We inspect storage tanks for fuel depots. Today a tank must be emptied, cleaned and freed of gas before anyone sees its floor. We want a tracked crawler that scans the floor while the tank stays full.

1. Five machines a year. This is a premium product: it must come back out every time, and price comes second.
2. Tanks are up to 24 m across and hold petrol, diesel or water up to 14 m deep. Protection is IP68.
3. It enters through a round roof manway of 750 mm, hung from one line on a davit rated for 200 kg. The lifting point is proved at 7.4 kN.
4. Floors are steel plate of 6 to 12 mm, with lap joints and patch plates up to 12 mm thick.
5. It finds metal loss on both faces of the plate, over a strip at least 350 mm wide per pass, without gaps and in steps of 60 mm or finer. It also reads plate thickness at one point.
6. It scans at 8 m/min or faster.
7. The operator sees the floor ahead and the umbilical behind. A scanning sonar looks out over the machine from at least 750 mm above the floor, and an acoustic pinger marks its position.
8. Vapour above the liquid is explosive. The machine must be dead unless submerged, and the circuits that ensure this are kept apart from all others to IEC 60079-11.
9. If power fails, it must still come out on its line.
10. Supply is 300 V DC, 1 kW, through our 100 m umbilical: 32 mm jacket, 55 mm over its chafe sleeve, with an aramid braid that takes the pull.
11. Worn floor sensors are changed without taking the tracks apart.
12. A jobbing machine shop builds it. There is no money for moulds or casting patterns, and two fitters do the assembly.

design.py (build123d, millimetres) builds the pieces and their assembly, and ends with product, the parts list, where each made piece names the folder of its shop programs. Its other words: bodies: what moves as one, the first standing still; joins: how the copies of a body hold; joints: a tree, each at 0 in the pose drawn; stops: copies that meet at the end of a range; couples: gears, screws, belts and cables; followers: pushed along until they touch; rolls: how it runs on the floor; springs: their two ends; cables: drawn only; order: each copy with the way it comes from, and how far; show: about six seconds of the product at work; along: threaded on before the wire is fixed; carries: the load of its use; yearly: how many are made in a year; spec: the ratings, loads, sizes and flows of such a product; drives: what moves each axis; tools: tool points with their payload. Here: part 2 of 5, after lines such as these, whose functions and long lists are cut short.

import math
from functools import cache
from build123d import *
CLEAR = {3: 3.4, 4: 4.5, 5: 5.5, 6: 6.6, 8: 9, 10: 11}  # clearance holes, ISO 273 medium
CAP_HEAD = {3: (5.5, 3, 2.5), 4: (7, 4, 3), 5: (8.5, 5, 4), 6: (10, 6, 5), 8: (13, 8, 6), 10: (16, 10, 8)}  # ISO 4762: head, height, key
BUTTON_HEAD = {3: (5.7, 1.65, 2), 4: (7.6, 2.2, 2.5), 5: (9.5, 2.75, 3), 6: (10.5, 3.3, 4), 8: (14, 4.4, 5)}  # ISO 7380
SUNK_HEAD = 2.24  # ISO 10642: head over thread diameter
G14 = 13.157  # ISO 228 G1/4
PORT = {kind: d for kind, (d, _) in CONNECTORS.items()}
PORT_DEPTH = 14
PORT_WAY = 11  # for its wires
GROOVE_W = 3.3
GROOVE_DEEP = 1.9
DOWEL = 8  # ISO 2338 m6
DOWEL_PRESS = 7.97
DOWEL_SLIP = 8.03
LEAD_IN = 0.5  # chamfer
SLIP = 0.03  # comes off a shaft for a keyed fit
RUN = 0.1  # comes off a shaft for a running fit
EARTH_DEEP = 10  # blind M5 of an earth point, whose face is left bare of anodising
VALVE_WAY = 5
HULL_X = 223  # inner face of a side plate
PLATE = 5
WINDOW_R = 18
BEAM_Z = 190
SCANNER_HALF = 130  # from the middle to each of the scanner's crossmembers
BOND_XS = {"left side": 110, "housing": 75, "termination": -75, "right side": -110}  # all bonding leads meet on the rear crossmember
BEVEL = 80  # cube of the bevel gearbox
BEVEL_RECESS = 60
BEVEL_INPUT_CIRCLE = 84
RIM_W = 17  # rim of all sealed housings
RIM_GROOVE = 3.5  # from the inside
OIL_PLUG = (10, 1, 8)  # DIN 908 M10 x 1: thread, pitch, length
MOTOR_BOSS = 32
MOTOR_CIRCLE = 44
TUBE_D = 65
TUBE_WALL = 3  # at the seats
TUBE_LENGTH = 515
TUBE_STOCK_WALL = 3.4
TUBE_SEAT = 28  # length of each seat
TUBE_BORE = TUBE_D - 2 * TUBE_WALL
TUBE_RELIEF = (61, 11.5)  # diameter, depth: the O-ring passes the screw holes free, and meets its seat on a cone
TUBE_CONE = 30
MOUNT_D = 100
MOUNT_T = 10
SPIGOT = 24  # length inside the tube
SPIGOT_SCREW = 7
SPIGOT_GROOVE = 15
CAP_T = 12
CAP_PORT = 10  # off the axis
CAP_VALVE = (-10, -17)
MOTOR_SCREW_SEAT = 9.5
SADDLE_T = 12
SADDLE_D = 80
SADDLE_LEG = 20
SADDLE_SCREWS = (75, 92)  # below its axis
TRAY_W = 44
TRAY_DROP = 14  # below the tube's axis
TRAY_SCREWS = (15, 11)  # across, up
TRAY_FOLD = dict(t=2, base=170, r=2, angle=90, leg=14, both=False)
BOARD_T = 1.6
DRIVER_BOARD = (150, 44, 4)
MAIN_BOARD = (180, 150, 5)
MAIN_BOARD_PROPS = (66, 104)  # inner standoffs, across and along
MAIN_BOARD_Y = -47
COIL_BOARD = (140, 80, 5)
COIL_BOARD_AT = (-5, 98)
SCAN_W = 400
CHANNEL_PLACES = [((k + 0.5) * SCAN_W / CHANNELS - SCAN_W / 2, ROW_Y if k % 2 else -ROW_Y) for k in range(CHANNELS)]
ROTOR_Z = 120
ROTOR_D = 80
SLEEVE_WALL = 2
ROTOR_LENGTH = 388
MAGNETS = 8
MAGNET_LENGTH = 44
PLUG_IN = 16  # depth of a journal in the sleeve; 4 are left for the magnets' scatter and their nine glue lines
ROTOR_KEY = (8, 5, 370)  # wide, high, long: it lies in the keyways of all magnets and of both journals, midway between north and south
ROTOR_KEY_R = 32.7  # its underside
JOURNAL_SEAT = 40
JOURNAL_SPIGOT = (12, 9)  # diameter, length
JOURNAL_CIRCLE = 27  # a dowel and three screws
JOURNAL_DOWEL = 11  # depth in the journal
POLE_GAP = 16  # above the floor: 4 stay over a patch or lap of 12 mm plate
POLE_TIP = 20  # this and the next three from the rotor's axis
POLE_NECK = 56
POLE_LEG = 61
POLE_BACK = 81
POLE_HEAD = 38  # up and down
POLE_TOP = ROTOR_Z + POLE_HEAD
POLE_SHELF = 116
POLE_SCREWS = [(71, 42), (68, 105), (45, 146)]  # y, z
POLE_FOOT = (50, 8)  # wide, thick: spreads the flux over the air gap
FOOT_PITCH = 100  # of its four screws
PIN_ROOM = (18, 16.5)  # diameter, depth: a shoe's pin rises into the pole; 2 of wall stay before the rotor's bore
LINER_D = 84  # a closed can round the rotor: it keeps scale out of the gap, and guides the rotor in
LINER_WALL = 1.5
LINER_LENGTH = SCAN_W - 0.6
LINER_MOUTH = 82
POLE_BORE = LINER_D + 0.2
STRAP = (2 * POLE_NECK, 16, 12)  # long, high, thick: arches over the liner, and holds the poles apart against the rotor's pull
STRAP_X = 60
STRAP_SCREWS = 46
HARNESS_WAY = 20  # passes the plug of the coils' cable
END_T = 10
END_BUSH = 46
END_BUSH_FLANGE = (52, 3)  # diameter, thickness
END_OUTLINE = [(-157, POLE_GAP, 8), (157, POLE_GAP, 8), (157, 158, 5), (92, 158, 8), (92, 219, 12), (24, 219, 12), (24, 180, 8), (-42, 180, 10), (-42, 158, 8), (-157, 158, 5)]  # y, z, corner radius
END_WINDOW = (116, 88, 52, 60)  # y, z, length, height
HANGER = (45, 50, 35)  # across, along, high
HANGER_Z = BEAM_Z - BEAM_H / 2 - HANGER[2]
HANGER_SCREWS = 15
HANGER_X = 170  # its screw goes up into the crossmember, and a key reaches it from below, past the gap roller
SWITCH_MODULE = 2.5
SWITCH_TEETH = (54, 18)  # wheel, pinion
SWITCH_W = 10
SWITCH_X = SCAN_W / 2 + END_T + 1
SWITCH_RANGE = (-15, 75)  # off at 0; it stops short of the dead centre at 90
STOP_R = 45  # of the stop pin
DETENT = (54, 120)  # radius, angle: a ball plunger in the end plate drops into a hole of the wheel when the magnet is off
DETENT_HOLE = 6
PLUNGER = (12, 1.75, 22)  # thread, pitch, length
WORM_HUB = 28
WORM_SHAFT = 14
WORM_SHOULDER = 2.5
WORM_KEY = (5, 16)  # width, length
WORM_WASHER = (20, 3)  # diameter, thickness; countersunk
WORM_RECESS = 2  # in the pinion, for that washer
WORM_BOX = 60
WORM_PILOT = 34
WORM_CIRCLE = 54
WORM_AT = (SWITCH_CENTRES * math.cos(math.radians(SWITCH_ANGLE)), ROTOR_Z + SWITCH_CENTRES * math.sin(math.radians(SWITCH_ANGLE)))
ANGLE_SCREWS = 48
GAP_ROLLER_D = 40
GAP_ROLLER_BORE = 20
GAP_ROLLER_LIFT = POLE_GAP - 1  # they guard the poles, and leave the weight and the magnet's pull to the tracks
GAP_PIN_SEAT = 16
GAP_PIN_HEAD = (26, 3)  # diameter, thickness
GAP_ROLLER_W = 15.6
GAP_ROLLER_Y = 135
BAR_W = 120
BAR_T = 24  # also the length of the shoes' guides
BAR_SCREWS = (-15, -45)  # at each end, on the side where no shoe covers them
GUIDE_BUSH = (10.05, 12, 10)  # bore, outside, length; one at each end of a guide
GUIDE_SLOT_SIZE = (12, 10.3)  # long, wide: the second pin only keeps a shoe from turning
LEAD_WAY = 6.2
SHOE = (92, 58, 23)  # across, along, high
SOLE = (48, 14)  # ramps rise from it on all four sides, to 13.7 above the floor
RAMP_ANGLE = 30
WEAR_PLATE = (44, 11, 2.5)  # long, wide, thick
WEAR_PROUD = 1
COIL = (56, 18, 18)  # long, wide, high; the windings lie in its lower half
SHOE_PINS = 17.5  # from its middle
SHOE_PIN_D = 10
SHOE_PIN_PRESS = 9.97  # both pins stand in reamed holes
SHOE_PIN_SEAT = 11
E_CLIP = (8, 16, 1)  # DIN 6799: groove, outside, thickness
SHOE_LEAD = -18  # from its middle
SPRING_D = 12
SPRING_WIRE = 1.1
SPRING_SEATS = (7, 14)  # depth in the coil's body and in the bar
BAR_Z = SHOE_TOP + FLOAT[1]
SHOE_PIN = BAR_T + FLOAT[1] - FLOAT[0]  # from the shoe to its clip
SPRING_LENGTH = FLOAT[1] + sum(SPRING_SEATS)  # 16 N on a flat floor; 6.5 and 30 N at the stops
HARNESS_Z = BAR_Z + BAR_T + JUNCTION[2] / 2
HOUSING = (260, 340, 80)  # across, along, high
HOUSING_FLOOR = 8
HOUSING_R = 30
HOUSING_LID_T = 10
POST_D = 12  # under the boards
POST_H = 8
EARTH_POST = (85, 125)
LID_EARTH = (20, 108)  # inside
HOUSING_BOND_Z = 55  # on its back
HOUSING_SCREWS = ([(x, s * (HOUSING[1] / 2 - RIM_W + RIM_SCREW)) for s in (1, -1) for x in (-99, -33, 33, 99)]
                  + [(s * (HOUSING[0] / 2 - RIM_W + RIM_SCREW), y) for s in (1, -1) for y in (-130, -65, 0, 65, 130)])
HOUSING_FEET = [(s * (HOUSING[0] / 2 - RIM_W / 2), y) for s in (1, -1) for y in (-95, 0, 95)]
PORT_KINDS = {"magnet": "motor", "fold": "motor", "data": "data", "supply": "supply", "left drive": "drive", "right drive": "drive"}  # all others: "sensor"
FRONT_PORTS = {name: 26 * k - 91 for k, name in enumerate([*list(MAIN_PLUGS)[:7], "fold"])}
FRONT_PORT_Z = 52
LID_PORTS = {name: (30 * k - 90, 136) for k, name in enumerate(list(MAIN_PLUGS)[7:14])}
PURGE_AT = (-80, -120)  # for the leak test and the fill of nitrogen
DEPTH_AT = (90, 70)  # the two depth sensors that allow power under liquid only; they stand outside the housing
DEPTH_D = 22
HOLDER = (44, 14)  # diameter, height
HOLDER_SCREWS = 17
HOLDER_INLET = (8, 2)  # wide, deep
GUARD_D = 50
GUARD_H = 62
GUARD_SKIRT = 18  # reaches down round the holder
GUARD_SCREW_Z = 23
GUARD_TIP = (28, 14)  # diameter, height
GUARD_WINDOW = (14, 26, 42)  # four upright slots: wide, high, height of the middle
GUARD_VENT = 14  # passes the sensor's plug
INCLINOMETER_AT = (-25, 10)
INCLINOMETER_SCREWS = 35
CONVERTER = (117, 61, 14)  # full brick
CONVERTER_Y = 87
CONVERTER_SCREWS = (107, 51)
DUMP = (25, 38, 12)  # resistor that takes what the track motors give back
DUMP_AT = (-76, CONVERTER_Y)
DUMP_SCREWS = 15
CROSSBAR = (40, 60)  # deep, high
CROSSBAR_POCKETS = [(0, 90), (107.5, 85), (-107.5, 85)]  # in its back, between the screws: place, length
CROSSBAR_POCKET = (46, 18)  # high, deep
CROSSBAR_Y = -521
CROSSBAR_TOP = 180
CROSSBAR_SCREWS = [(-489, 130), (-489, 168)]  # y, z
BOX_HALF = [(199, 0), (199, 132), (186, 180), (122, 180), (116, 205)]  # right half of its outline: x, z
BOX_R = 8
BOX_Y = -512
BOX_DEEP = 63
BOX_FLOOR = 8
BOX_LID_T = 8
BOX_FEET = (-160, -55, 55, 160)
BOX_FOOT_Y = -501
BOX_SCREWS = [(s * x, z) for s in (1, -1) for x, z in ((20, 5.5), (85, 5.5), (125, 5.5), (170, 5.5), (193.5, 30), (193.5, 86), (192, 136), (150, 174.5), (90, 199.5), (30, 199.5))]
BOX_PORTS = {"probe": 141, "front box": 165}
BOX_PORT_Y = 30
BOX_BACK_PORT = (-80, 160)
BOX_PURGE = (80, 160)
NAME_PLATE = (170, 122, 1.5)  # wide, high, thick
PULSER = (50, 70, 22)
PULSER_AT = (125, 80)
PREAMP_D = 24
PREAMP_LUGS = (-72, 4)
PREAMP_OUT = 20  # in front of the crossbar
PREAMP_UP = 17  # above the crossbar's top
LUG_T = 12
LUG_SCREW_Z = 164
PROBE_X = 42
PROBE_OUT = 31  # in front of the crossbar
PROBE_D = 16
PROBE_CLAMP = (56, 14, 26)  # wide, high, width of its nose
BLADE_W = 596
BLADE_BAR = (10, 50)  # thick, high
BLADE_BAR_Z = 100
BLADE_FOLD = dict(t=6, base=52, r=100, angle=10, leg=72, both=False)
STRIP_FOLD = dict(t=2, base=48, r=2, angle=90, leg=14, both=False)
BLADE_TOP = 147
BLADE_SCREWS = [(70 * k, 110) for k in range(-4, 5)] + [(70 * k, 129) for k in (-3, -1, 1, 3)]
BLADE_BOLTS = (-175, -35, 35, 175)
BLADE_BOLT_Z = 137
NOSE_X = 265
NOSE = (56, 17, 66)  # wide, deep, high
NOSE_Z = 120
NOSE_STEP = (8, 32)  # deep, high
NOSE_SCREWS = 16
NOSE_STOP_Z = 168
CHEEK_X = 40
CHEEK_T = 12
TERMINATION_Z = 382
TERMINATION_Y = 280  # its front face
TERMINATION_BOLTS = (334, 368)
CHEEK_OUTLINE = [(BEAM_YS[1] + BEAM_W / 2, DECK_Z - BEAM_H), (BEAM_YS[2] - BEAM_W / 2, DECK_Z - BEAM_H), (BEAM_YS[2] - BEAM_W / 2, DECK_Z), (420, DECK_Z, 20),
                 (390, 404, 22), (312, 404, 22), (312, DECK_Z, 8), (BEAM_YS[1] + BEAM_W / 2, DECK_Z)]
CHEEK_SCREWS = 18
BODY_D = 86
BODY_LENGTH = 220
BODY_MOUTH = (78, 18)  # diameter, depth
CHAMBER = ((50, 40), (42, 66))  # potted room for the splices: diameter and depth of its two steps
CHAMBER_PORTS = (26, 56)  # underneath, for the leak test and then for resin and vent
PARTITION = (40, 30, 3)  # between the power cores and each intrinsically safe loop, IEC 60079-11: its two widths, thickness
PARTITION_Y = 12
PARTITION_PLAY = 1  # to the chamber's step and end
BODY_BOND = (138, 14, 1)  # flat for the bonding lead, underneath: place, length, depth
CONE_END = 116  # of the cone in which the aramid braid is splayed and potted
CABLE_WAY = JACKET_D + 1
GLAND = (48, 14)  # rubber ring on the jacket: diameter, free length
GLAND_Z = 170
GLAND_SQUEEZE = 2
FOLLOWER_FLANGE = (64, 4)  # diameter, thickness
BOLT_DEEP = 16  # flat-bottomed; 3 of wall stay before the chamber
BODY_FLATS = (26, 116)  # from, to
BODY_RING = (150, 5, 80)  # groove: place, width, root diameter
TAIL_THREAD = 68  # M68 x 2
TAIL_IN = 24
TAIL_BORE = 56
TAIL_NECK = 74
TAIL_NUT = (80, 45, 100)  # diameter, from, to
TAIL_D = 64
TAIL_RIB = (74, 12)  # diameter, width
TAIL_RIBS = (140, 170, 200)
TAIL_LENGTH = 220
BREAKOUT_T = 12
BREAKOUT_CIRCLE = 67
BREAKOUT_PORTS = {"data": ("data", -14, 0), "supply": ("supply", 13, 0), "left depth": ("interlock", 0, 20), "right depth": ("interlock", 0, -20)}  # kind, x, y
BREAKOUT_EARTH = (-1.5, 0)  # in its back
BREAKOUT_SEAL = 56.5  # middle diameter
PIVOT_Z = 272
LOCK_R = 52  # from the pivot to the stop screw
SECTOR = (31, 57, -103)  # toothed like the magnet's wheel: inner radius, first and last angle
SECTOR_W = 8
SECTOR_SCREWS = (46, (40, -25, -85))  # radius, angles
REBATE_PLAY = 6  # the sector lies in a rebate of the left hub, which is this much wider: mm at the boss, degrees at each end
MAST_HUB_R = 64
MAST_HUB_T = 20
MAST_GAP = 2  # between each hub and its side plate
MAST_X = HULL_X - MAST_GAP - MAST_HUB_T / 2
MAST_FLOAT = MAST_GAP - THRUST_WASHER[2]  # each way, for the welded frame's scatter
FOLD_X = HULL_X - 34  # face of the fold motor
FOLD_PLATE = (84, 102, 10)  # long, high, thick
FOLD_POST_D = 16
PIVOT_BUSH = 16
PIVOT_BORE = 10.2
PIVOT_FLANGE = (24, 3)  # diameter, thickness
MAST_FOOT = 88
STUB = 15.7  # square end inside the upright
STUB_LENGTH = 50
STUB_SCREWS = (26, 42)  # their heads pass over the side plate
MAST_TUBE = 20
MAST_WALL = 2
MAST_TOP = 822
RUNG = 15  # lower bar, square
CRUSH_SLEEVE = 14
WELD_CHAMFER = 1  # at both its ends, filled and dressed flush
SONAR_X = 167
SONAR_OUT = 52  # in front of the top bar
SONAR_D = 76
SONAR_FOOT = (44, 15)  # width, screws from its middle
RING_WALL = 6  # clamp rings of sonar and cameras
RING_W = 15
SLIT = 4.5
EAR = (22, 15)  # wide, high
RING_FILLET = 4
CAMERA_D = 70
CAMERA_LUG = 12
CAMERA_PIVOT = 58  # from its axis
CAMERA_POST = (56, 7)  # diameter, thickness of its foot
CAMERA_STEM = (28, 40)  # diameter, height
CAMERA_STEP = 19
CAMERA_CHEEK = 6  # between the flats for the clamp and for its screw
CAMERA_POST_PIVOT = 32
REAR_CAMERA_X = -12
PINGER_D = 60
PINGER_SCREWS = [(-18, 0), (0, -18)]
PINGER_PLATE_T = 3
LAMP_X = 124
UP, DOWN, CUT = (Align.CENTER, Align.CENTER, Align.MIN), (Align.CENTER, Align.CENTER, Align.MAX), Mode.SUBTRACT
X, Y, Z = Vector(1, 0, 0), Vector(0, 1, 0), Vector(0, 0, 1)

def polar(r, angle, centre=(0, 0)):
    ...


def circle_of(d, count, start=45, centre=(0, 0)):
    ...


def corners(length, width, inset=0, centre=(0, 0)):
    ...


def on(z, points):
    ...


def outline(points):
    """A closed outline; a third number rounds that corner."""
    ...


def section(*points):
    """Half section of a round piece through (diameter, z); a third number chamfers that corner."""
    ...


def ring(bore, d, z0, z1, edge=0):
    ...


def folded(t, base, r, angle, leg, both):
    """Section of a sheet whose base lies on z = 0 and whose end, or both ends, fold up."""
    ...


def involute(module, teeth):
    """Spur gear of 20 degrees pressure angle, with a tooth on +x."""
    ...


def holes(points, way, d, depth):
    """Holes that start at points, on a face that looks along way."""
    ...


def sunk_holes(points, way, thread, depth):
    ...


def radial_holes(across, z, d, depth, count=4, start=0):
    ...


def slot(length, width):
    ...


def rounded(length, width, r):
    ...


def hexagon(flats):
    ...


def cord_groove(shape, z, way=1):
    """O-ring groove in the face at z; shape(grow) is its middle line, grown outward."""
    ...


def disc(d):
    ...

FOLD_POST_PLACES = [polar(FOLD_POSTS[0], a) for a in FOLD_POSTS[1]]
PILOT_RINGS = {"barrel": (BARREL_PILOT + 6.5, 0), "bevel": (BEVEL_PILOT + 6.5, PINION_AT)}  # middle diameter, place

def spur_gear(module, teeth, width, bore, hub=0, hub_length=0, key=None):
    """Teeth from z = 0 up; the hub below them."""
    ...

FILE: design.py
def spigot_features(start, way):
    """Step, O-ring groove and radial threads of a spigot that enters the motor tube at start."""
    groove, d = start + way * SPIGOT_GROOVE, TUBE_RELIEF[0] - 0.2
    revolve(section((TUBE_BORE - 1, start), (d, start), (d, start + way * TUBE_RELIEF[1], LEAD_IN), (TUBE_BORE - 1, start + way * TUBE_RELIEF[1])))
    revolve(ring(TUBE_BORE - 2 * GROOVE_DEEP, TUBE_D, groove, groove + way * GROOVE_W), mode=CUT)
    radial_holes(d, start + way * SPIGOT_SCREW, 4, 10)


MOUNT_SCREWS, MOTOR_SCREWS, MOTOR_FACE = circle_of(BEVEL_INPUT_CIRCLE, 4), circle_of(MOTOR_CIRCLE, 4), MOUNT_T + SPIGOT


def make_motor_mount():
    with BuildPart() as mount:
        revolve(section((MOTOR_BOSS, -4, LEAD_IN), (BEVEL_RECESS - RUN / 2, -4, LEAD_IN), (BEVEL_RECESS - RUN / 2, 0), (MOUNT_D, 0), (MOUNT_D, MOUNT_T),
                        (TUBE_BORE - 0.2, MOUNT_T), (TUBE_BORE - 0.2, MOTOR_FACE, 1), (MOTOR_BOSS, MOTOR_FACE, LEAD_IN)))
        Box(BEVEL - 1, BEVEL - 1, 2 * MOUNT_D, mode=Mode.INTERSECT)
        spigot_features(MOUNT_T, 1)
        cord_groove(lambda grow: disc(PILOT_RINGS["barrel"][0] + 2 * grow), 0, -1)
        holes(on(MOUNT_T, MOUNT_SCREWS), Z, CLEAR[6], MOUNT_T)
        holes(on(-4, MOTOR_SCREWS), -Z, CLEAR[5], MOTOR_FACE + 4)
        holes(on(-4, MOTOR_SCREWS), -Z, MOTOR_SCREW_SEAT, 11)
    return mount.part


TUBE_CONE_END = TUBE_RELIEF[1] + (TUBE_RELIEF[0] - TUBE_BORE) / 2 / math.tan(math.radians(TUBE_CONE))


def make_motor_tube():
    mouth = [(0, 0), (TUBE_RELIEF[0], 0), TUBE_RELIEF, (TUBE_BORE, TUBE_CONE_END), (TUBE_BORE, TUBE_SEAT), (0, TUBE_SEAT)]
    with BuildPart() as tube:
        revolve(ring(TUBE_D - 2 * TUBE_STOCK_WALL, TUBE_D, 0, TUBE_LENGTH))
        for z, way in ((0, 1), (TUBE_LENGTH, -1)):  # reliefs, and the ground seats of the O-rings
            revolve(section(*[(d, z + way * depth) for d, depth in mouth]), mode=CUT)
        for z in (SPIGOT_SCREW, TUBE_LENGTH - SPIGOT_SCREW):
            radial_holes(TUBE_D, z, CLEAR[4], 2 * TUBE_WALL)
    return tube.part


TRAY_HOLES = [(s * TRAY_SCREWS[0], TRAY_SCREWS[1] - TRAY_DROP) for s in (1, -1)]


def make_tube_cap():
    with BuildPart() as cap:
        revolve(section((0, -SPIGOT), (TUBE_BORE - 0.2, -SPIGOT, 1), (TUBE_BORE - 0.2, 0), (TUBE_D, 0), (TUBE_D, CAP_T, 2), (0, CAP_T)))
        spigot_features(0, -1)
        holes([(0, CAP_PORT, CAP_T)], Z, PORT["drive"], PORT_DEPTH)
        holes([(0, CAP_PORT, CAP_T)], Z, PORT_WAY, CAP_T + SPIGOT)
        holes(on(CAP_T, [CAP_VALVE]), Z, OIL_PLUG[0], PORT_DEPTH)
        holes(on(CAP_T, [CAP_VALVE]), Z, VALVE_WAY, CAP_T + SPIGOT)
        holes(on(-SPIGOT, TRAY_HOLES), -Z, 4, 11)
    return cap.part


def make_tube_saddle():
    side, low = BEVEL / 2, -SADDLE_SCREWS[1] - 10
    with BuildPart() as saddle:
        with BuildSketch() as sketch:
            Circle(SADDLE_D / 2)
            add(outline([(side - SADDLE_LEG, low, 3), (side, low, 3), (side, 0), (side - SADDLE_LEG, 0)]))
            fillet(sketch.vertices().sort_by_distance((side - SADDLE_LEG, -SADDLE_D / 2, 0))[0], 8)
            Circle(TUBE_D / 2 + 0.2, mode=CUT)
        extrude(amount=SADDLE_T / 2, both=True)
        holes([(side, -drop, 0) for drop in SADDLE_SCREWS], X, 5, SADDLE_LEG)
    return saddle.part


TRAY_END, DRIVER_AT = TRAY_FOLD["base"] / 2 + TRAY_FOLD["r"] + TRAY_FOLD["t"], (-10, 0)


def make_board_tray():
    with BuildPart() as tray:
        extrude(folded(**TRAY_FOLD), TRAY_W / 2, both=True)
        holes([(TRAY_END, s * TRAY_SCREWS[0], TRAY_SCREWS[1]) for s in (1, -1)], X, CLEAR[4], TRAY_FOLD["t"])
        holes(on(TRAY_FOLD["t"], corners(*DRIVER_BOARD, DRIVER_AT)), Z, CLEAR[3], TRAY_FOLD["t"])
    return tray.part


MAIN_BOARD_HOLES = corners(*MAIN_BOARD) + corners(*MAIN_BOARD_PROPS)


def bare_board(length, width, inset, screws=None):
    with BuildPart() as board:
        Box(length, width, BOARD_T, align=UP)
        holes(on(BOARD_T, screws or corners(length, width, inset)), Z, 3.2, BOARD_T)
    return board.part


def make_driver_board():
    return bare_board(*DRIVER_BOARD)


def make_main_board():
    return bare_board(*MAIN_BOARD, MAIN_BOARD_HOLES)


def make_coil_board():
    return bare_board(*COIL_BOARD)


# ---- Scanner
POLE_SOLE = POLE_GAP + POLE_FOOT[1]
FOOT_SCREWS = [((POLE_LEG + POLE_BACK) / 2, FOOT_PITCH * (k - 1.5)) for k in range(4)]


def make_pole():
    step = ROTOR_Z - POLE_HEAD
    with BuildPart() as pole:
        with BuildSketch():
            add(outline([(POLE_LEG, POLE_SOLE), (POLE_BACK, POLE_SOLE), (POLE_BACK, POLE_SHELF), (POLE_NECK, POLE_SHELF), (POLE_NECK, POLE_TOP),
                         (POLE_TIP, POLE_TOP), (POLE_TIP, step), (POLE_LEG, step)]))
            with Locations((0, ROTOR_Z)):
                Circle(POLE_BORE / 2, mode=CUT)
        extrude(amount=SCAN_W / 2, both=True)
        for s in (1, -1):
            holes(on(s * SCAN_W / 2, POLE_SCREWS), s * Z, 8, 26)
            holes([(STRAP_SCREWS, POLE_TOP, s * STRAP_X)], Y, 6, 14)
        holes([(y, POLE_SOLE, x) for y, x in FOOT_SCREWS], -Y, 6, 17)
        holes([(y + SHOE_PINS, step, x) for x, y in CHANNEL_PLACES if y > 0], -Y, *PIN_ROOM)
        holes([(POLE_BACK, HARNESS_Z, 0)], X, HARNESS_WAY, POLE_BACK - POLE_LEG)
    return pole.part


def make_pole_foot():
    """Lies on its back: x is the distance from the rotor's axis, z looks at the floor."""
    wide, thick = POLE_FOOT
    with BuildPart() as foot:
        with Locations((POLE_LEG, 0)):
            Box(wide, SCAN_W, thick, align=(Align.MIN, Align.CENTER, Align.MIN))
        sunk_holes(on(thick, FOOT_SCREWS), Z, 6, thick)
    return foot.part


def make_pole_strap():
    """Stands on edge; y = 0 on the poles."""
    length, high, t = STRAP
    with BuildPart() as strap:
        with BuildSketch():
            add(outline([(-length / 2, 0), (length / 2, 0), (length / 2, high, 3), (-length / 2, high, 3)]))
            with Locations((0, -POLE_HEAD)):
                Circle(LINER_D / 2 + 1, mode=CUT)
        extrude(amount=t / 2, both=True)
        holes([(s * STRAP_SCREWS, high, 0) for s in (1, -1)], Y, CLEAR[6], high)
    return strap.part


def make_rotor_liner():
    bore, end = LINER_D - 2 * LINER_WALL, LINER_LENGTH / 2
    cone = end - (LINER_MOUTH - bore) / 2 / math.tan(math.radians(TUBE_CONE))
    with BuildPart() as liner:
        revolve(section((LINER_MOUTH, -end), (LINER_D, -end), (LINER_D, end), (LINER_MOUTH, end), (bore, cone), (bore, -cone)))
    return liner.part


END_SCREWS = [(s * x, z) for s in (1, -1) for x, z in POLE_SCREWS]
END_HANGER_SCREWS = [(s * SCANNER_HALF + k * HANGER_SCREWS, HANGER_Z + HANGER[2] / 2) for s in (1, -1) for k in (1, -1)]
END_SENSOR_SCREWS = [(s * ANGLE_SCREWS, ROTOR_Z) for s in (1, -1)]
END_ROLLERS = [(s * GAP_ROLLER_Y, GAP_ROLLER_D / 2 + GAP_ROLLER_LIFT) for s in (1, -1)]
WORM_SCREWS = circle_of(WORM_CIRCLE, 4, centre=WORM_AT)
DETENT_AT = polar(*DETENT, (0, ROTOR_Z))


def make_end_plate():
    """The same plate carries the magnet's drive on one side and its angle sensor on the other."""
    with BuildPart() as plate:
        with BuildSketch():
            add(outline(END_OUTLINE))
            Rectangle(BAR_W + 0.4, BAR_Z + BAR_T, align=(Align.CENTER, Align.MIN), mode=CUT)  # the sensor bar comes out below, with its shoes
            with Locations(*[(s * END_WINDOW[0], END_WINDOW[1]) for s in (1, -1)]):
                RectangleRounded(*END_WINDOW[2:], WINDOW_R, mode=CUT)
        extrude(amount=END_T)
        holes([(0, ROTOR_Z, END_T)], Z, END_BUSH, END_T)
        holes([(*WORM_AT, END_T)], Z, WORM_PILOT, END_T)
        holes([(0, ROTOR_Z - STOP_R, END_T)], Z, DOWEL_PRESS, END_T)
        sunk_holes(on(END_T, END_SCREWS + END_HANGER_SCREWS), Z, 8, END_T)
        sunk_holes(on(END_T, WORM_SCREWS), Z, 6, END_T)
        holes([(y, BAR_Z + BAR_T, END_T / 2) for y in BAR_SCREWS], -Y, 5, 15)
        holes(on(END_T, END_ROLLERS), Z, GAP_PIN_SEAT, END_T)
        holes(on(END_T, END_SENSOR_SCREWS), Z, 4, END_T)
        holes(on(END_T, [DETENT_AT]), Z, PLUNGER[0], END_T)
    return plate.part


def make_scanner_hanger():
    """Its face on the end plate is x = 0."""
    with BuildPart() as hanger:
        Box(*HANGER, align=(Align.MAX, Align.CENTER, Align.MIN))
        holes([(HANGER_X - SCAN_W / 2, 0, HANGER[2])], Z, CLEAR[10], HANGER[2])
        holes([(0, s * HANGER_SCREWS, HANGER[2] / 2) for s in (1, -1)], X, 8, 26)
    return hanger.part


ROTOR_BORE, ROTOR_PIN_Z = ROTOR_D - 2 * SLEEVE_WALL, (ROTOR_LENGTH - PLUG_IN) / 2
MAGNET_GLUE = (ROTOR_LENGTH - 2 * PLUG_IN - MAGNETS * MAGNET_LENGTH) / (MAGNETS + 1)
JOURNAL_PIN, *JOURNAL_SCREWS = circle_of(JOURNAL_CIRCLE, 4, 0)


def make_rotor_sleeve():
    with BuildPart() as sleeve:
        revolve(ring(ROTOR_BORE, ROTOR_D, -ROTOR_LENGTH / 2, ROTOR_LENGTH / 2))
        holes([(0, ROTOR_D / 2, s * ROTOR_PIN_Z) for s in (1, -1)], Y, DOWEL_SLIP, ROTOR_D)
    return sleeve.part


def make_rotor_key():
    with BuildPart() as key:
        Box(ROTOR_KEY[1], ROTOR_KEY[0], ROTOR_KEY[2], align=(Align.MIN, Align.CENTER, Align.CENTER))
    return key.part


def make_rotor_journal():
    """z counts from the middle of the rotor."""
    end, thrust, seat = ROTOR_LENGTH / 2, SCAN_W / 2 - END_BUSH_FLANGE[1] - 0.2, JOURNAL_SEAT - RUN / 2
    spigot, tip, keyway = JOURNAL_SPIGOT[0] - SLIP, SWITCH_X + JOURNAL_SPIGOT[1], ROTOR_KEY[0] + RUN
    with BuildPart() as journal:
        revolve(section((0, end - PLUG_IN), (ROTOR_BORE - RUN, end - PLUG_IN, 1), (ROTOR_BORE - RUN, end), (END_BUSH_FLANGE[0], end), (END_BUSH_FLANGE[0], thrust),
                        (seat, thrust), (seat, SWITCH_X, LEAD_IN), (spigot, SWITCH_X), (spigot, tip, LEAD_IN), (0, tip)))
        extrude(Plane((ROTOR_KEY_R, 0, 0), Z, X) * slot(ROTOR_KEY[2] + keyway + 1, keyway), ROTOR_KEY[0], mode=CUT)
        holes([(0, ROTOR_D / 2, ROTOR_PIN_Z)], Y, DOWEL_SLIP, ROTOR_D)
        holes(on(SWITCH_X, [JOURNAL_PIN]), Z, DOWEL_PRESS, JOURNAL_DOWEL + 2)
        holes(on(SWITCH_X, JOURNAL_SCREWS), Z, 6, 14)
    return journal.part


def journal_holes():
    """In what is screwed on to a journal's end."""
    holes(on(SWITCH_W, [JOURNAL_PIN]), Z, DOWEL_SLIP, SWITCH_W)
    sunk_holes(on(SWITCH_W, JOURNAL_SCREWS), Z, 6, SWITCH_W)


def make_rotor_wheel():
    with BuildPart() as wheel:
        add(spur_gear(SWITCH_MODULE, SWITCH_TEETH[0], SWITCH_W, JOURNAL_SPIGOT[0]))
        with BuildSketch():  # the ends of this slot are the magnet's two hard stops
            SlotArc(CenterArc((0, 0), STOP_R, -90 - SWITCH_RANGE[1], SWITCH_RANGE[1] - SWITCH_RANGE[0], mode=Mode.PRIVATE), DOWEL + 0.3)
        extrude(amount=SWITCH_W, mode=CUT)
        holes(on(SWITCH_W, [polar(*DETENT)]), Z, DETENT_HOLE, SWITCH_W)
        journal_holes()
    return wheel.part


PINION_OUT = SWITCH_X - SCAN_W / 2  # from a worm motor's face to its pinion's teeth


def make_rotor_pinion():
    with BuildPart() as pinion:
        add(spur_gear(SWITCH_MODULE, SWITCH_TEETH[1], SWITCH_W, WORM_SHAFT, WORM_HUB, PINION_OUT - WORM_SHOULDER, WORM_KEY))
        holes([(0, 0, SWITCH_W)], Z, WORM_WASHER[0] + 0.5, WORM_RECESS)
    return pinion.part


def make_gap_roller():
    with BuildPart() as roller:
        revolve(ring(GAP_ROLLER_BORE, GAP_ROLLER_D, 0, GAP_ROLLER_W, LEAD_IN))
    return roller.part


def make_gap_roller_pin():
    """z = 0 at the end plate."""
    seat, running, neck = GAP_PIN_SEAT - SLIP, GAP_ROLLER_BORE - RUN, GAP_ROLLER_W + 0.4
    head, top, tip = GAP_PIN_HEAD[0], neck + GAP_PIN_HEAD[1], 0.5 - END_T
    with BuildPart() as pin:
        revolve(section((0, tip), (seat, tip, LEAD_IN), (seat, 0), (running, 0), (running, neck), (head, neck), (head, top, LEAD_IN), (0, top)))
        holes([(0, 0, tip)], -Z, 6, 18)
    return pin.part


BAR_HOLES = [(s * (SCAN_W + END_T) / 2, s * y) for s in (1, -1) for y in BAR_SCREWS]
RAMP_SLOPE = math.tan(math.radians(RAMP_ANGLE))


def under_shoes(x, y):
    """That point of every shoe; the front row is turned round."""
    return [(at + math.copysign(1, row) * x, row + math.copysign(1, row) * y) for at, row in CHANNEL_PLACES]


def make_sensor_bar():
    with BuildPart() as bar:
        with BuildSketch():
            Rectangle(SCAN_W + 2 * END_T, BAR_W)
            with Locations(*under_shoes(0, -SHOE_PINS)):
                SlotOverall(*GUIDE_SLOT_SIZE, rotation=90, mode=CUT)
        extrude(amount=BAR_T)
        holes(on(BAR_T, under_shoes(0, SHOE_PINS)), Z, GUIDE_BUSH[1], BAR_T)
        holes(on(0, CHANNEL_PLACES), -Z, SPRING_D + 1, SPRING_SEATS[1])
        holes(on(BAR_T, under_shoes(SHOE_LEAD, 0)), Z, LEAD_WAY, BAR_T)
        holes(on(BAR_T, BAR_HOLES), Z, CLEAR[5], BAR_T)
    return bar.part


def make_coil_shoe():
    def ramped(width, sole):
        rise = (width - sole) / 2 * RAMP_SLOPE
        return outline([(-sole / 2, 0), (sole / 2, 0), (width / 2, rise), (width / 2, SHOE[2]), (-width / 2, SHOE[2]), (-width / 2, rise)])

    with BuildPart() as shoe:
        extrude(Plane.YZ * ramped(SHOE[1], SOLE[1]), SHOE[0], both=True)
        extrude(Plane.XZ * ramped(SHOE[0], SOLE[0]), SHOE[1], both=True, mode=Mode.INTERSECT)
        extrude(Pos(0, 0, SHOE[2]) * slot(*COIL[:2]), -COIL[2], mode=CUT)
        extrude(slot(*WEAR_PLATE[:2]), WEAR_PLATE[2] - WEAR_PROUD, mode=CUT)
        holes([(0, s * SHOE_PINS, SHOE[2]) for s in (1, -1)], Z, SHOE_PIN_PRESS, SHOE_PIN_SEAT + 1)
    return shoe.part


def make_shoe_pin():
    """z = 0 at the shoe's top."""
    seat, running, groove, top = SHOE_PIN_PRESS + RUN / 2, SHOE_PIN_D - RUN, SHOE_PIN + E_CLIP[2] + 0.05, SHOE_PIN + 3.5
    with BuildPart() as pin:
        revolve(section((0, -SHOE_PIN_SEAT), (seat, -SHOE_PIN_SEAT, LEAD_IN), (seat, -1), (running, 0), (running, top, LEAD_IN), (0, top)))
        revolve(ring(E_CLIP[0], SHOE_PIN_D, SHOE_PIN, groove), mode=CUT)
    return pin.part


def make_shoe_spring():
    with BuildPart() as spring:
        revolve(ring(SPRING_D - 2 * SPRING_WIRE, SPRING_D, 0, SPRING_LENGTH))
    return spring.part


# ---- Main housing
def housing_line(grow):
    return rounded(HOUSING[0] - 2 * (RIM_W - grow), HOUSING[1] - 2 * (RIM_W - grow), HOUSING_R - RIM_W + grow)


POST_TOP = HOUSING_FLOOR + POST_H
MAIN_POSTS, CONVERTER_HOLES = [(x, y + MAIN_BOARD_Y) for x, y in MAIN_BOARD_HOLES], corners(*CONVERTER_SCREWS, centre=(0, CONVERTER_Y))
DEPTH_PORTS = [(s * DEPTH_AT[0], DEPTH_AT[1]) for s in (1, -1)]
HOLDER_HOLES = [(0, s * HOLDER_SCREWS) for s in (1, -1)]
DUMP_HOLES = [(DUMP_AT[0], DUMP_AT[1] + s * DUMP_SCREWS) for s in (1, -1)]
INCLINOMETER_HOLES = [(INCLINOMETER_AT[0] + s * INCLINOMETER_SCREWS, INCLINOMETER_AT[1]) for s in (1, -1)]


def kind_of(name):
    return PORT_KINDS.get(name, "sensor")


def make_main_housing():
    left, right = DUMP_AT[0] - DUMP[0] / 2 - 1, CONVERTER[0] / 2 + 1
    with BuildPart() as housing:
        extrude(housing_line(RIM_W), HOUSING[2])
        extrude(Pos(0, 0, HOUSING_FLOOR) * housing_line(0), HOUSING[2], mode=CUT)
        with Locations(*MAIN_POSTS, EARTH_POST):
            Cylinder(POST_D / 2, POST_TOP, align=UP)
        extrude(Pos((left + right) / 2, CONVERTER_Y) * rounded(right - left, CONVERTER[1] + 2, 4), POST_TOP)  # takes the heat of converter and resistor to the liquid
        cord_groove(lambda grow: housing_line(RIM_GROOVE + grow), HOUSING[2])
        holes(on(POST_TOP, MAIN_POSTS + CONVERTER_HOLES), Z, 3, 9)
        holes(on(POST_TOP, DUMP_HOLES), Z, 4, 11)
        holes(on(POST_TOP, [EARTH_POST]), Z, 5, EARTH_DEEP)
        holes([(BOND_XS["housing"], HOUSING[1] / 2, HOUSING_BOND_Z)], Y, 5, EARTH_DEEP + 1)
        holes(on(HOUSING[2], HOUSING_SCREWS), Z, 5, 14)
        holes(on(0, HOUSING_FEET), -Z, 6, 17)
        for name, x in FRONT_PORTS.items():
            holes([(x, -HOUSING[1] / 2, FRONT_PORT_Z)], -Y, PORT[kind_of(name)], RIM_W)
    return housing.part


def make_housing_lid():
    with BuildPart() as lid:
        extrude(housing_line(RIM_W), HOUSING_LID_T)
        holes(on(HOUSING_LID_T, HOUSING_SCREWS), Z, CLEAR[5], HOUSING_LID_T)
        for name, at in LID_PORTS.items():
            holes(on(HOUSING_LID_T, [at]), Z, PORT[kind_of(name)], HOUSING_LID_T)
        holes(on(HOUSING_LID_T, [PURGE_AT]), Z, OIL_PLUG[0], HOUSING_LID_T)
        holes(on(HOUSING_LID_T, INCLINOMETER_HOLES + [(x, y + at) for x, y in DEPTH_PORTS for _, at in HOLDER_HOLES]), Z, 4, 8)
        holes(on(0, [LID_EARTH]), -Z, 5, 8)
    return lid.part


def make_sensor_holder():
    """The liquid reaches the depth sensor's port through the groove in its underside."""
    with BuildPart() as holder:
        revolve(ring(0, HOLDER[0], 0, HOLDER[1], LEAD_IN))
        Box(2 * HOLDER[0], *HOLDER_INLET, align=UP, mode=CUT)
        holes([(0, 0, HOLDER[1])], Z, G14, HOLDER[1])
        holes(on(HOLDER[1], HOLDER_HOLES), Z, CLEAR[4], HOLDER[1])
    return holder.part

def make_sensor_guard():
    top, skirt = GUARD_H + GUARD_TIP[1], HOLDER[0] + 1
    with BuildPart() as guard:
        revolve(section((DEPTH_D, GUARD_SKIRT, LEAD_IN), (skirt, GUARD_SKIRT), (skirt, 0), (GUARD_D, 0, 1), (GUARD_D, GUARD_H, 6), (GUARD_TIP[0], GUARD_H), (GUARD_TIP[0], top, 4),
                        (GUARD_VENT, top), (GUARD_VENT, GUARD_H - 4), (DEPTH_D, GUARD_H - 4)))
        for way in (X, Y):
            extrude(Plane((0, 0, GUARD_WINDOW[2]), Z, way) * slot(GUARD_WINDOW[1], GUARD_WINDOW[0]), GUARD_D, both=True, mode=CUT)
        radial_holes(GUARD_D, GUARD_SCREW_Z, 5, GUARD_D / 2 - 5, 1)
    return guard.part


# ---- Front box, probe and blade
def box_line(grow):
    """The inside of the front box, grown outward; RIM_W gives its outside."""
    outer, points = [Vector(p) for p in BOX_HALF + [(-x, z) for x, z in BOX_HALF[::-1]]], []
    for k, p in enumerate(outer):
        a, b = (p - outer[k - 1]).normalized(), (outer[(k + 1) % len(outer)] - p).normalized()
        corner = p + (a + b).cross(Z) * ((grow - RIM_W) / (1 + a.dot(b)))
        points.append((corner.X, corner.Y, BOX_R if grow == RIM_W else BOX_R + grow if a.cross(b).Z > 0 else 1.5 * BOX_R - grow))
    return outline(points)


COIL_POSTS, PULSER_HOLES = corners(*COIL_BOARD, COIL_BOARD_AT), [(PULSER_AT[0], PULSER_AT[1] + s * (PULSER[1] / 2 - 5)) for s in (1, -1)]
BOX_POST_TOP = BOX_FLOOR + POST_H


def make_front_box():
    """Lies on its back: y is up in the product, z forward."""
    with BuildPart() as box:
        extrude(box_line(RIM_W), BOX_DEEP)
        extrude(Pos(0, 0, BOX_FLOOR) * box_line(0), BOX_DEEP, mode=CUT)
        with Locations(*COIL_POSTS, *PULSER_HOLES):
            Cylinder(POST_D / 2, BOX_POST_TOP, align=UP)
        cord_groove(lambda grow: box_line(RIM_GROOVE + grow), BOX_DEEP)
        holes(on(BOX_POST_TOP, COIL_POSTS + PULSER_HOLES), Z, 3, 9)
        holes(on(BOX_DEEP, BOX_SCREWS), Z, 4, 13)
        holes([(x, 0, BOX_DEEP + BOX_Y - BOX_FOOT_Y) for x in BOX_FEET], -Y, 6, 13.5)
        holes([(x, BOX_HALF[2][1], BOX_PORT_Y) for x in BOX_PORTS.values()], Y, PORT["sensor"], RIM_W + 3)
        holes([(*BOX_BACK_PORT, 0)], -Z, PORT["data"], BOX_FLOOR)
        holes([(*BOX_PURGE, 0)], -Z, OIL_PLUG[0], BOX_FLOOR)
    return box.part


def make_orange_lid():
    with BuildPart() as lid:
        extrude(box_line(RIM_W), BOX_LID_T)
        holes(on(BOX_LID_T, BOX_SCREWS), Z, CLEAR[4], BOX_LID_T)
    return lid.part


def make_name_plate():
    with BuildPart() as plate:
        extrude(rounded(*NAME_PLATE[:2], 2), NAME_PLATE[2])
    return plate.part


PROBE_SCREW_XS = [PROBE_X + s * (PROBE_CLAMP[0] / 2 - 6) for s in (1, -1)]


def make_front_crossbar():
    """Its top front edge is the x axis."""
    deep, high = CROSSBAR
    with BuildPart() as bar:
        Box(2 * HULL_X, deep, high, align=(Align.CENTER, Align.MIN, Align.MAX))
        for s in (1, -1):
            holes([(s * HULL_X, y - CROSSBAR_Y, z - CROSSBAR_TOP) for y, z in CROSSBAR_SCREWS], s * X, 6, 20)
        for x, length in CROSSBAR_POCKETS:
            extrude(Plane((x, deep, -high / 2), X, -Y) * rounded(length, CROSSBAR_POCKET[0], 8), CROSSBAR_POCKET[1], mode=CUT)
        holes([(x, BOX_FOOT_Y - CROSSBAR_Y, 0) for x in BOX_FEET], Z, CLEAR[6], high)
        holes([(x, 0, BLADE_BOLT_Z - CROSSBAR_TOP) for x in BLADE_BOLTS], -Y, 6, 16)
        holes([(x, 0, LUG_SCREW_Z - CROSSBAR_TOP) for x in (*PREAMP_LUGS, *PROBE_SCREW_XS)], -Y, 5, 14)
    return bar.part


LUG_FOOT = 10


def make_preamplifier_lug():
    """The barrel's axis is z; +x is toward the crossbar."""
    low = LUG_SCREW_Z - CROSSBAR_TOP - PREAMP_UP - 8
    with BuildPart() as lug:
        extrude(outline([(PREAMP_OUT, low), (PREAMP_OUT, -PREAMP_UP), (PREAMP_OUT - 3, 3 - PREAMP_UP, 3.5), (PREAMP_OUT - 3, 18, 12), (-18, 18, 12),
                         (-18, -20, 12), (PREAMP_OUT - LUG_FOOT, -20, 3.5), (PREAMP_OUT - LUG_FOOT, low, 2)]), LUG_T / 2, both=True)
        holes([(0, 0, LUG_T / 2)], Z, PREAMP_D, LUG_T)
        holes([(PREAMP_OUT, low + 8, 0)], X, CLEAR[5], LUG_FOOT)
        holes([(0, 18, 0)], Y, 5, 10)
    return lug.part


def make_probe_clamp():
    """The probe's axis is z; +y is toward the crossbar."""
    wide, high, nose = PROBE_CLAMP
    foot = PROBE_OUT - LUG_FOOT
    with BuildPart() as clamp:
        extrude(outline([(wide / 2, PROBE_OUT), (-wide / 2, PROBE_OUT), (-wide / 2, foot, 2), (-nose / 2, foot, 3.5), (-nose / 2, -14, 8),
                         (nose / 2, -14, 8), (nose / 2, foot, 3.5), (wide / 2, foot, 2)]), high / 2, both=True)
        holes([(0, 0, high / 2)], Z, PROBE_D, high)
        holes([(x - PROBE_X, PROBE_OUT, 0) for x in PROBE_SCREW_XS], Y, CLEAR[5], LUG_FOOT)
        holes([(0, -14, 0)], -Y, 5, 10)
    return clamp.part


NOSE_BOLTS = [s * NOSE_X + k * NOSE_SCREWS for s in (1, -1) for k in (1, -1)]


def make_blade_bar():
    """Lies on its back: y is the height in the product, z forward."""
    t, high = BLADE_BAR
    with BuildPart() as bar:
        with Locations((0, BLADE_BAR_Z)):
            Box(BLADE_W, high, t, align=(Align.CENTER, Align.MIN, Align.MIN))
        holes(on(t, BLADE_SCREWS), Z, 5, t)
        sunk_holes([(x, BLADE_BOLT_Z, t) for x in (*BLADE_BOLTS, *NOSE_BOLTS)], Z, 6, t)
    return bar.part


BLADE_MIDDLE, STRIP_MIDDLE = BLADE_TOP - BLADE_FOLD["base"] / 2, BLADE_BAR_Z + STRIP_FOLD["base"] / 2


def make_blade():
    with BuildPart() as blade:
        extrude(folded(**BLADE_FOLD), BLADE_W / 2, both=True)
        holes([(BLADE_MIDDLE - z, x, 0) for x, z in BLADE_SCREWS], -Z, 6.5, BLADE_FOLD["t"])
    return blade.part


def make_blade_strip():
    with BuildPart() as strip:
        extrude(folded(**STRIP_FOLD), BLADE_W / 2, both=True)
        holes([(z - STRIP_MIDDLE, x, 0) for x, z in BLADE_SCREWS], -Z, CLEAR[5], STRIP_FOLD["t"])
    return strip.part


def make_nose_block():
    """Stands on the blade bar's free end, before the cover's nose; its screw is a fixed buffer against a knock."""
    wide, deep, high = NOSE
    with BuildPart() as block:
        Box(wide, high, deep, align=(Align.CENTER, Align.MIN, Align.MAX))
        with Locations((0, NOSE_STEP[1], 0)):
            Box(wide, high, NOSE_STEP[0], align=(Align.CENTER, Align.MIN, Align.MAX), mode=CUT)
        holes([(s * NOSE_SCREWS, BLADE_BOLT_Z - NOSE_Z, 0) for s in (1, -1)] + [(0, NOSE_STOP_Z - NOSE_Z, 0)], Z, 6, deep)
    return block.part


# ---- Umbilical termination
def make_termination_cheek():
    with BuildPart() as cheek:
        extrude(outline(CHEEK_OUTLINE), CHEEK_T)
        holes([(y, TERMINATION_Z, CHEEK_T) for y in TERMINATION_BOLTS], Z, CLEAR[10], CHEEK_T)
        for s, y in ((-1, CHEEK_OUTLINE[0][0]), (1, CHEEK_OUTLINE[1][0])):
            holes([(y, BEAM_Z + k * CHEEK_SCREWS, CHEEK_T / 2) for k in (1, -1)], s * X, 8, 26)
    return cheek.part


BREAKOUT_SCREWS = circle_of(BREAKOUT_CIRCLE, 4)
THREAD_FLOOR = BODY_LENGTH - TAIL_IN - 6
BODY_BOND_AT = (0, BODY_D / 2 - BODY_BOND[2], BODY_BOND[0])


def make_termination_body():
    """From the front: splice chamber, potting cone, and the gland's seat. +y is down in the product."""
    (wide, narrow), (start, width, root) = CHAMBER, BODY_RING
    with BuildPart() as body:
        revolve(section((BODY_MOUTH[0], 0, 1), (BODY_D, 0, 1), (BODY_D, BODY_LENGTH, 3), (TAIL_THREAD, BODY_LENGTH), (TAIL_THREAD, THREAD_FLOOR), (GLAND[0], THREAD_FLOOR, 1),
                        (GLAND[0], GLAND_Z), (CABLE_WAY, GLAND_Z), (CABLE_WAY, CONE_END), narrow, (narrow[0], wide[1]), wide, (wide[0], BODY_MOUTH[1]), BODY_MOUTH))
        revolve(section((root, start), (root, start + width), (BODY_D - 2 * LEAD_IN, start + width), (BODY_D, start + width + LEAD_IN), (BODY_D, start - LEAD_IN), (BODY_D - 2 * LEAD_IN, start)), mode=CUT)
        for s in (1, -1):
            with Locations((s * (CHEEK_X + 5), 0, sum(BODY_FLATS) / 2)):
                Box(10, BODY_D, BODY_FLATS[1] - BODY_FLATS[0], mode=CUT)
            holes([(s * CHEEK_X, 0, y - TERMINATION_Y) for y in TERMINATION_BOLTS], s * X, 10, BOLT_DEEP)
        holes(on(BODY_MOUTH[1], BREAKOUT_SCREWS), -Z, 4, 13)
        holes([(0, BODY_D / 2, z) for z in CHAMBER_PORTS], Y, 6, BODY_D / 2)
        with Locations(BODY_BOND_AT):
            Box(BODY_D, BODY_D, BODY_BOND[1], align=(Align.CENTER, Align.MIN, Align.CENTER), mode=CUT)
        holes([BODY_BOND_AT], Y, 5, EARTH_DEEP + 1)
    return body.part


def make_breakout_plate():
    """The umbilical's earth core ends on its back. That and its seat in the body are masked and stay bare."""
    with BuildPart() as plate:
        revolve(ring(0, BODY_MOUTH[0] - 0.3, 0, BREAKOUT_T, LEAD_IN))
        cord_groove(lambda grow: disc(BREAKOUT_SEAL + 2 * grow), 0, -1)
        for kind, x, y in BREAKOUT_PORTS.values():
            holes([(x, y, BREAKOUT_T)], Z, PORT[kind], BREAKOUT_T)
        holes(on(BREAKOUT_T, BREAKOUT_SCREWS), Z, CLEAR[4], BREAKOUT_T)
        for s in (1, -1):
            extrude(Pos(0, s * PARTITION_Y) * slot(PARTITION[0] + PARTITION[2] + 1, PARTITION[2] + RUN), GROOVE_DEEP, mode=CUT)
        holes(on(0, [BREAKOUT_EARTH]), -Z, 5, 9)
    return plate.part


def make_partition():
    """y counts from the termination's front face."""
    wide, narrow, t = PARTITION
    foot, step, tip = BODY_MOUTH[1] - GROOVE_DEEP, CHAMBER[0][1] - PARTITION_PLAY, CHAMBER[1][1] - PARTITION_PLAY
    half = [(wide / 2, foot), (wide / 2, step), (narrow / 2, step, 2), (narrow / 2, tip)]
    with BuildPart() as partition:
        extrude(outline(half + [(-x, *rest) for x, *rest in half[::-1]]), t / 2, both=True)
    return partition.part


FOLLOWER_Z = GLAND_Z + GLAND[1] - GLAND_SQUEEZE
FOLLOWER_LENGTH = BODY_LENGTH - TAIL_IN - FOLLOWER_Z


def make_gland_follower():
    """The tail drives it on to the gland ring."""
    (flange, t), nose = FOLLOWER_FLANGE, GLAND[0] - 0.2
    with BuildPart() as follower:
        revolve(section((CABLE_WAY, 0, LEAD_IN), (nose, 0, LEAD_IN), (nose, FOLLOWER_LENGTH - t), (flange, FOLLOWER_LENGTH - t), (flange, FOLLOWER_LENGTH, LEAD_IN), (CABLE_WAY, FOLLOWER_LENGTH, 1)))
    return follower.part


def make_umbilical_tail():
    nut, nut_from, nut_to = TAIL_NUT
    with BuildPart() as tail:
        revolve(section((TAIL_BORE, -TAIL_IN), (TAIL_THREAD, -TAIL_IN, 1.5), (TAIL_THREAD, -5), (TAIL_D, -5), (TAIL_D, 0), (TAIL_NECK, 0), (TAIL_NECK, nut_from), (nut, nut_from, 2),
                        (nut, nut_to, 2), (TAIL_RIB[0], nut_to), (TAIL_RIB[0], nut_to + 5, LEAD_IN), (TAIL_D, nut_to + 5), (TAIL_D, TAIL_LENGTH, 1), (TAIL_BORE, TAIL_LENGTH, 1)))
        for z in TAIL_RIBS:
            revolve(section((TAIL_D - 1, z), (TAIL_RIB[0], z, LEAD_IN), (TAIL_RIB[0], z + TAIL_RIB[1], LEAD_IN), (TAIL_D - 1, z + TAIL_RIB[1])))
    return tail.part


# ---- Sensor frame
SECTOR_HOLES = [polar(SECTOR_SCREWS[0], a) for a in SECTOR_SCREWS[1]]


def make_frame_hub():
    neck = MAST_TUBE / 2
    with BuildPart() as hub:
        with BuildSketch():
            Circle(MAST_HUB_R)
            add(outline([polar(MAST_HUB_R, 48), (neck, MAST_FOOT - 10, 12), (neck, MAST_FOOT), (-neck, MAST_FOOT), (-neck, MAST_FOOT - 10, 12), polar(MAST_HUB_R, 132)]))
        extrude(amount=MAST_HUB_T / 2, both=True)
        with Locations((0, MAST_FOOT, 0)):
            Box(STUB, STUB_LENGTH, STUB, align=(Align.CENTER, Align.MIN, Align.CENTER))
        holes([(0, 0, MAST_HUB_T / 2)], Z, 10, MAST_HUB_T)
        holes([(LOCK_R, 0, MAST_HUB_T / 2)], Z, 8, MAST_HUB_T)
        holes([(0, MAST_FOOT + y, STUB / 2) for y in STUB_SCREWS], Z, 5, STUB)
    return hub.part


def wedge(first, last):
    """All that lies between two angles."""
    return outline([(0, 0), *[polar(2 * MAST_HUB_R, last + (first - last) * k / 4) for k in range(5)]])


def make_drive_hub():
    """The left hub, which carries the toothed sector."""
    inner, first, last = SECTOR
    boss = inner - REBATE_PLAY
    with BuildPart() as hub:
        add(make_frame_hub())
        with BuildSketch(Plane.XY.offset(-MAST_HUB_T / 2)) as rebate:
            add(wedge(first + REBATE_PLAY, last - REBATE_PLAY))
            Circle(boss, mode=CUT)
            fillet([v for v in rebate.vertices() if any((Vector(v) - Vector(polar(boss, a))).length < 0.01 for a in (first + REBATE_PLAY, last - REBATE_PLAY))], REBATE_PLAY)
        extrude(amount=SECTOR_W, mode=CUT)
        holes(on(MAST_HUB_T / 2, SECTOR_HOLES), Z, 6, MAST_HUB_T)
    return hub.part


def sector(rim):
    """The part of a wheel with that rim which meets the pinion while the frame folds."""
    inner, first, last = SECTOR
    with BuildPart() as wheel:
        with BuildSketch():
            add(rim)
            Circle(inner, mode=CUT)
            add(wedge(first, last), mode=Mode.INTERSECT)
        extrude(amount=SECTOR_W, dir=Z)
        sunk_holes(on(0, SECTOR_HOLES), -Z, 6, SECTOR_W)
    return wheel.part


def make_fold_sector():
    return sector(involute(SWITCH_MODULE, SWITCH_TEETH[0]))


def make_fold_plate():
    """The pinion's axis is z."""
    length, high, t = FOLD_PLATE
    with BuildPart() as plate:
        extrude(Pos(length / 2 - WORM_BOX / 2 - 2, 0) * rounded(length, high, 12), t)
        holes([(0, 0, t)], Z, WORM_PILOT, t)
        sunk_holes(on(t, circle_of(WORM_CIRCLE, 4)), Z, 6, t)
        holes(on(t, FOLD_POST_PLACES), Z, CLEAR[6], t)
    return plate.part


FOLD_POST_LENGTH = HULL_X - FOLD_X - FOLD_PLATE[2]


def make_fold_post():
    with BuildPart() as post:
        revolve(ring(0, FOLD_POST_D, 0, FOLD_POST_LENGTH, LEAD_IN))
        holes([(0, 0, FOLD_POST_LENGTH)], Z, 6, FOLD_POST_LENGTH)
    return post.part


PIVOT_NECK = MAST_GAP + PLATE + MAST_FLOAT


def make_pivot_bush():
    with BuildPart() as bush:
        neck = PIVOT_NECK
        revolve(section((PIVOT_BORE, 0), (PIVOT_BUSH - RUN / 2, 0, LEAD_IN), (PIVOT_BUSH - RUN / 2, neck), (PIVOT_FLANGE[0], neck), (PIVOT_FLANGE[0], neck + PIVOT_FLANGE[1], LEAD_IN), (PIVOT_BORE, neck + PIVOT_FLANGE[1])))
    return bush.part


def square_tube(size, wall, z0, z1):
    with BuildSketch(Plane.XY.offset(z0)) as sketch:
        RectangleRounded(size, size, wall)
        Rectangle(size - 2 * wall, size - 2 * wall, mode=CUT)
    extrude(sketch.sketch, z1 - z0)


UPRIGHT_LENGTH = MAST_TOP - MAST_TUBE / 2 - PIVOT_Z - MAST_FOOT  # to the middle of the mitre


def make_upright():
    """+x is outboard."""
    with BuildPart() as tube:
        square_tube(MAST_TUBE, MAST_WALL, 0, UPRIGHT_LENGTH + MAST_TUBE)
        split(bisect_by=Plane((0, 0, UPRIGHT_LENGTH), z_dir=(1, 0, -1)))
        holes([(MAST_TUBE / 2, 0, z) for z in STUB_SCREWS], X, CLEAR[5], MAST_WALL)
    return tube.part


def make_top_bar():
    """Lies along z; +x is up in the product."""
    with BuildPart() as tube:
        square_tube(MAST_TUBE, MAST_WALL, -MAST_X - MAST_TUBE, MAST_X + MAST_TUBE)
        for s in (1, -1):
            split(bisect_by=Plane((0, 0, s * MAST_X), z_dir=(1, 0, -s)))
        holes([(MAST_TUBE / 2, 0, REAR_CAMERA_X)], X, CRUSH_SLEEVE, MAST_TUBE)
        holes([(0, MAST_TUBE / 2, SONAR_X + s * SONAR_FOOT[1]) for s in (1, -1)], Y, CRUSH_SLEEVE, MAST_TUBE)
    return tube.part


def make_lower_bar():
    half = MAST_X - MAST_TUBE / 2
    with BuildPart() as bar:
        Box(RUNG, RUNG, 2 * half)
        holes([(RUNG / 2, 0, 0)], X, CLEAR[6], RUNG)
        holes([(RUNG / 2, 0, s * LAMP_X) for s in (1, -1)], X, 6, RUNG)
    return bar.part


def make_crush_sleeve():  # welded through the top bar where a screw passes
    with BuildPart() as sleeve:
        d, end = CRUSH_SLEEVE - RUN, MAST_TUBE / 2
        revolve(section((CLEAR[6], -end), (d, -end, WELD_CHAMFER), (d, end, WELD_CHAMFER), (CLEAR[6], end)))
    return sleeve.part


def make_pinger_plate():
    with BuildPart() as plate:
        extrude(disc(PINGER_D), PINGER_PLATE_T)
        holes(on(PINGER_PLATE_T, PINGER_SCREWS), Z, CLEAR[5], PINGER_PLATE_T)
    return plate.part


def ear_at(bore):
    return bore / 2 + RING_WALL + EAR[1] / 2


def split_ring(bore, foot_width, foot_reach, ear_turn):
    """A clamp ring with its foot toward -y; a screw draws its ears together."""
    outer, turn = bore / 2 + RING_WALL, Rot(0, 0, ear_turn)
    with BuildPart() as clamp:
        with BuildSketch() as sketch:
            Circle(outer)
            Rectangle(foot_width, foot_reach, align=(Align.CENTER, Align.MAX))
            Rectangle(EAR[0], outer + EAR[1], rotation=ear_turn, align=(Align.CENTER, Align.MIN))
            fillet([v for v in sketch.vertices() if abs(Vector(v).length - outer) < 0.01 and abs(v.Y) > 0.01], RING_FILLET)
            Circle(bore / 2, mode=CUT)
            Rectangle(SLIT, 2 * outer, rotation=ear_turn, align=(Align.CENTER, Align.MIN), mode=CUT)
        extrude(amount=RING_W / 2, both=True)
        for s, d in ((1, CLEAR[5]), (-1, 5)):
            holes([(turn * Pos(s * EAR[0] / 2, ear_at(bore))).position], (turn * Pos(s, 0)).position, d, EAR[0] / 2)
    return clamp.part


def make_camera_clamp():
    with BuildPart() as clamp:
        add(split_ring(CAMERA_D, CAMERA_LUG, CAMERA_PIVOT + 8, 0))
        holes([(CAMERA_LUG / 2, -CAMERA_PIVOT, 0)], X, 6, CAMERA_LUG)
    return clamp.part


def make_sonar_clamp():
    with BuildPart() as clamp:
        add(split_ring(SONAR_D, SONAR_FOOT[0], SONAR_OUT, 90))
        holes([(s * SONAR_FOOT[1], -SONAR_OUT, 0) for s in (1, -1)], -Y, 6, 13)
    return clamp.part


def make_camera_post():
    with BuildPart() as post:
        revolve(section((0, 0), (CAMERA_POST[0], 0, 1), (*CAMERA_POST, 1), (CAMERA_STEM[0], CAMERA_POST[1]), (*CAMERA_STEM, 1), (0, CAMERA_STEM[1])))
        for x, side in ((-CAMERA_LUG / 2, Align.MIN), (-CAMERA_LUG / 2 - CAMERA_CHEEK, Align.MAX)):
            with Locations((x, 0, CAMERA_STEP)):
                Box(*[CAMERA_STEM[1]] * 3, align=(side, Align.CENTER, Align.MIN), mode=CUT)
        holes([(-CAMERA_LUG / 2, 0, CAMERA_POST_PIVOT)], X, CLEAR[6], CAMERA_STEM[0])
        holes([(0, 0, 0)], -Z, 6, 15)
    return post.part


# ---- Bought parts
def socket(z, key, depth):
    extrude(Pos(0, 0, z) * hexagon(key), -depth, mode=CUT)


@cache
def make_screw(standard, d, length):
    shank = [(d, -length, 0.1 * d), (0, -length)]
    with BuildPart() as screw:
        if standard == "ISO4762":
            head, high, key = CAP_HEAD[d]
            revolve(section((0, high), (head, high, 0.1 * d), (head, 0), (d, 0), *shank))
            socket(high, key, 0.55 * high)
        elif standard == "ISO7380":
            head, high, key = BUTTON_HEAD[d]
            revolve(section((0, high), (1.2 * key, high), (0.75 * head, 0.65 * high), (head, 0.15 * high), (head, 0), (d, 0), *shank))
            socket(high, key, 0.6 * high)
        elif standard == "ISO10642":
            revolve(section((0, 0), (SUNK_HEAD * d, 0), (d, (1 - SUNK_HEAD) * d / 2), *shank))
            socket(0, BUTTON_HEAD[d][2], 0.4 * d)
        elif standard == "ISO4026":
            revolve(section((0, 0), (d, 0), *shank))
            socket(0, d / 2, 0.4 * d)
        else:
            revolve(section((0, 0), (d, 0), *shank))
            extrude(hexagon(1.6 * d), 0.64 * d)
    return screw.part


def make_nut(d, flats, high):
    with BuildPart() as nut:
        extrude(hexagon(flats), high)
        holes([(0, 0, high)], Z, d, high)
    return nut.part


def make_ring(bore, d, length, edge=0):
    """Washers, plain bushes, dowels and bearing rings."""
    with BuildPart() as part:
        revolve(ring(bore, d, 0, length, edge))
    return part.part


def make_magnet():
    """North is +y."""
    with BuildPart() as magnet:
        revolve(ring(0, ROTOR_BORE - 2 * RUN, 0, MAGNET_LENGTH, LEAD_IN))
        with Locations((ROTOR_KEY_R - RUN, 0)):
            Box(ROTOR_KEY[0], ROTOR_KEY[0] + 2 * RUN, MAGNET_LENGTH, align=(Align.MIN, Align.CENTER, Align.MIN), mode=CUT)
    return magnet.part
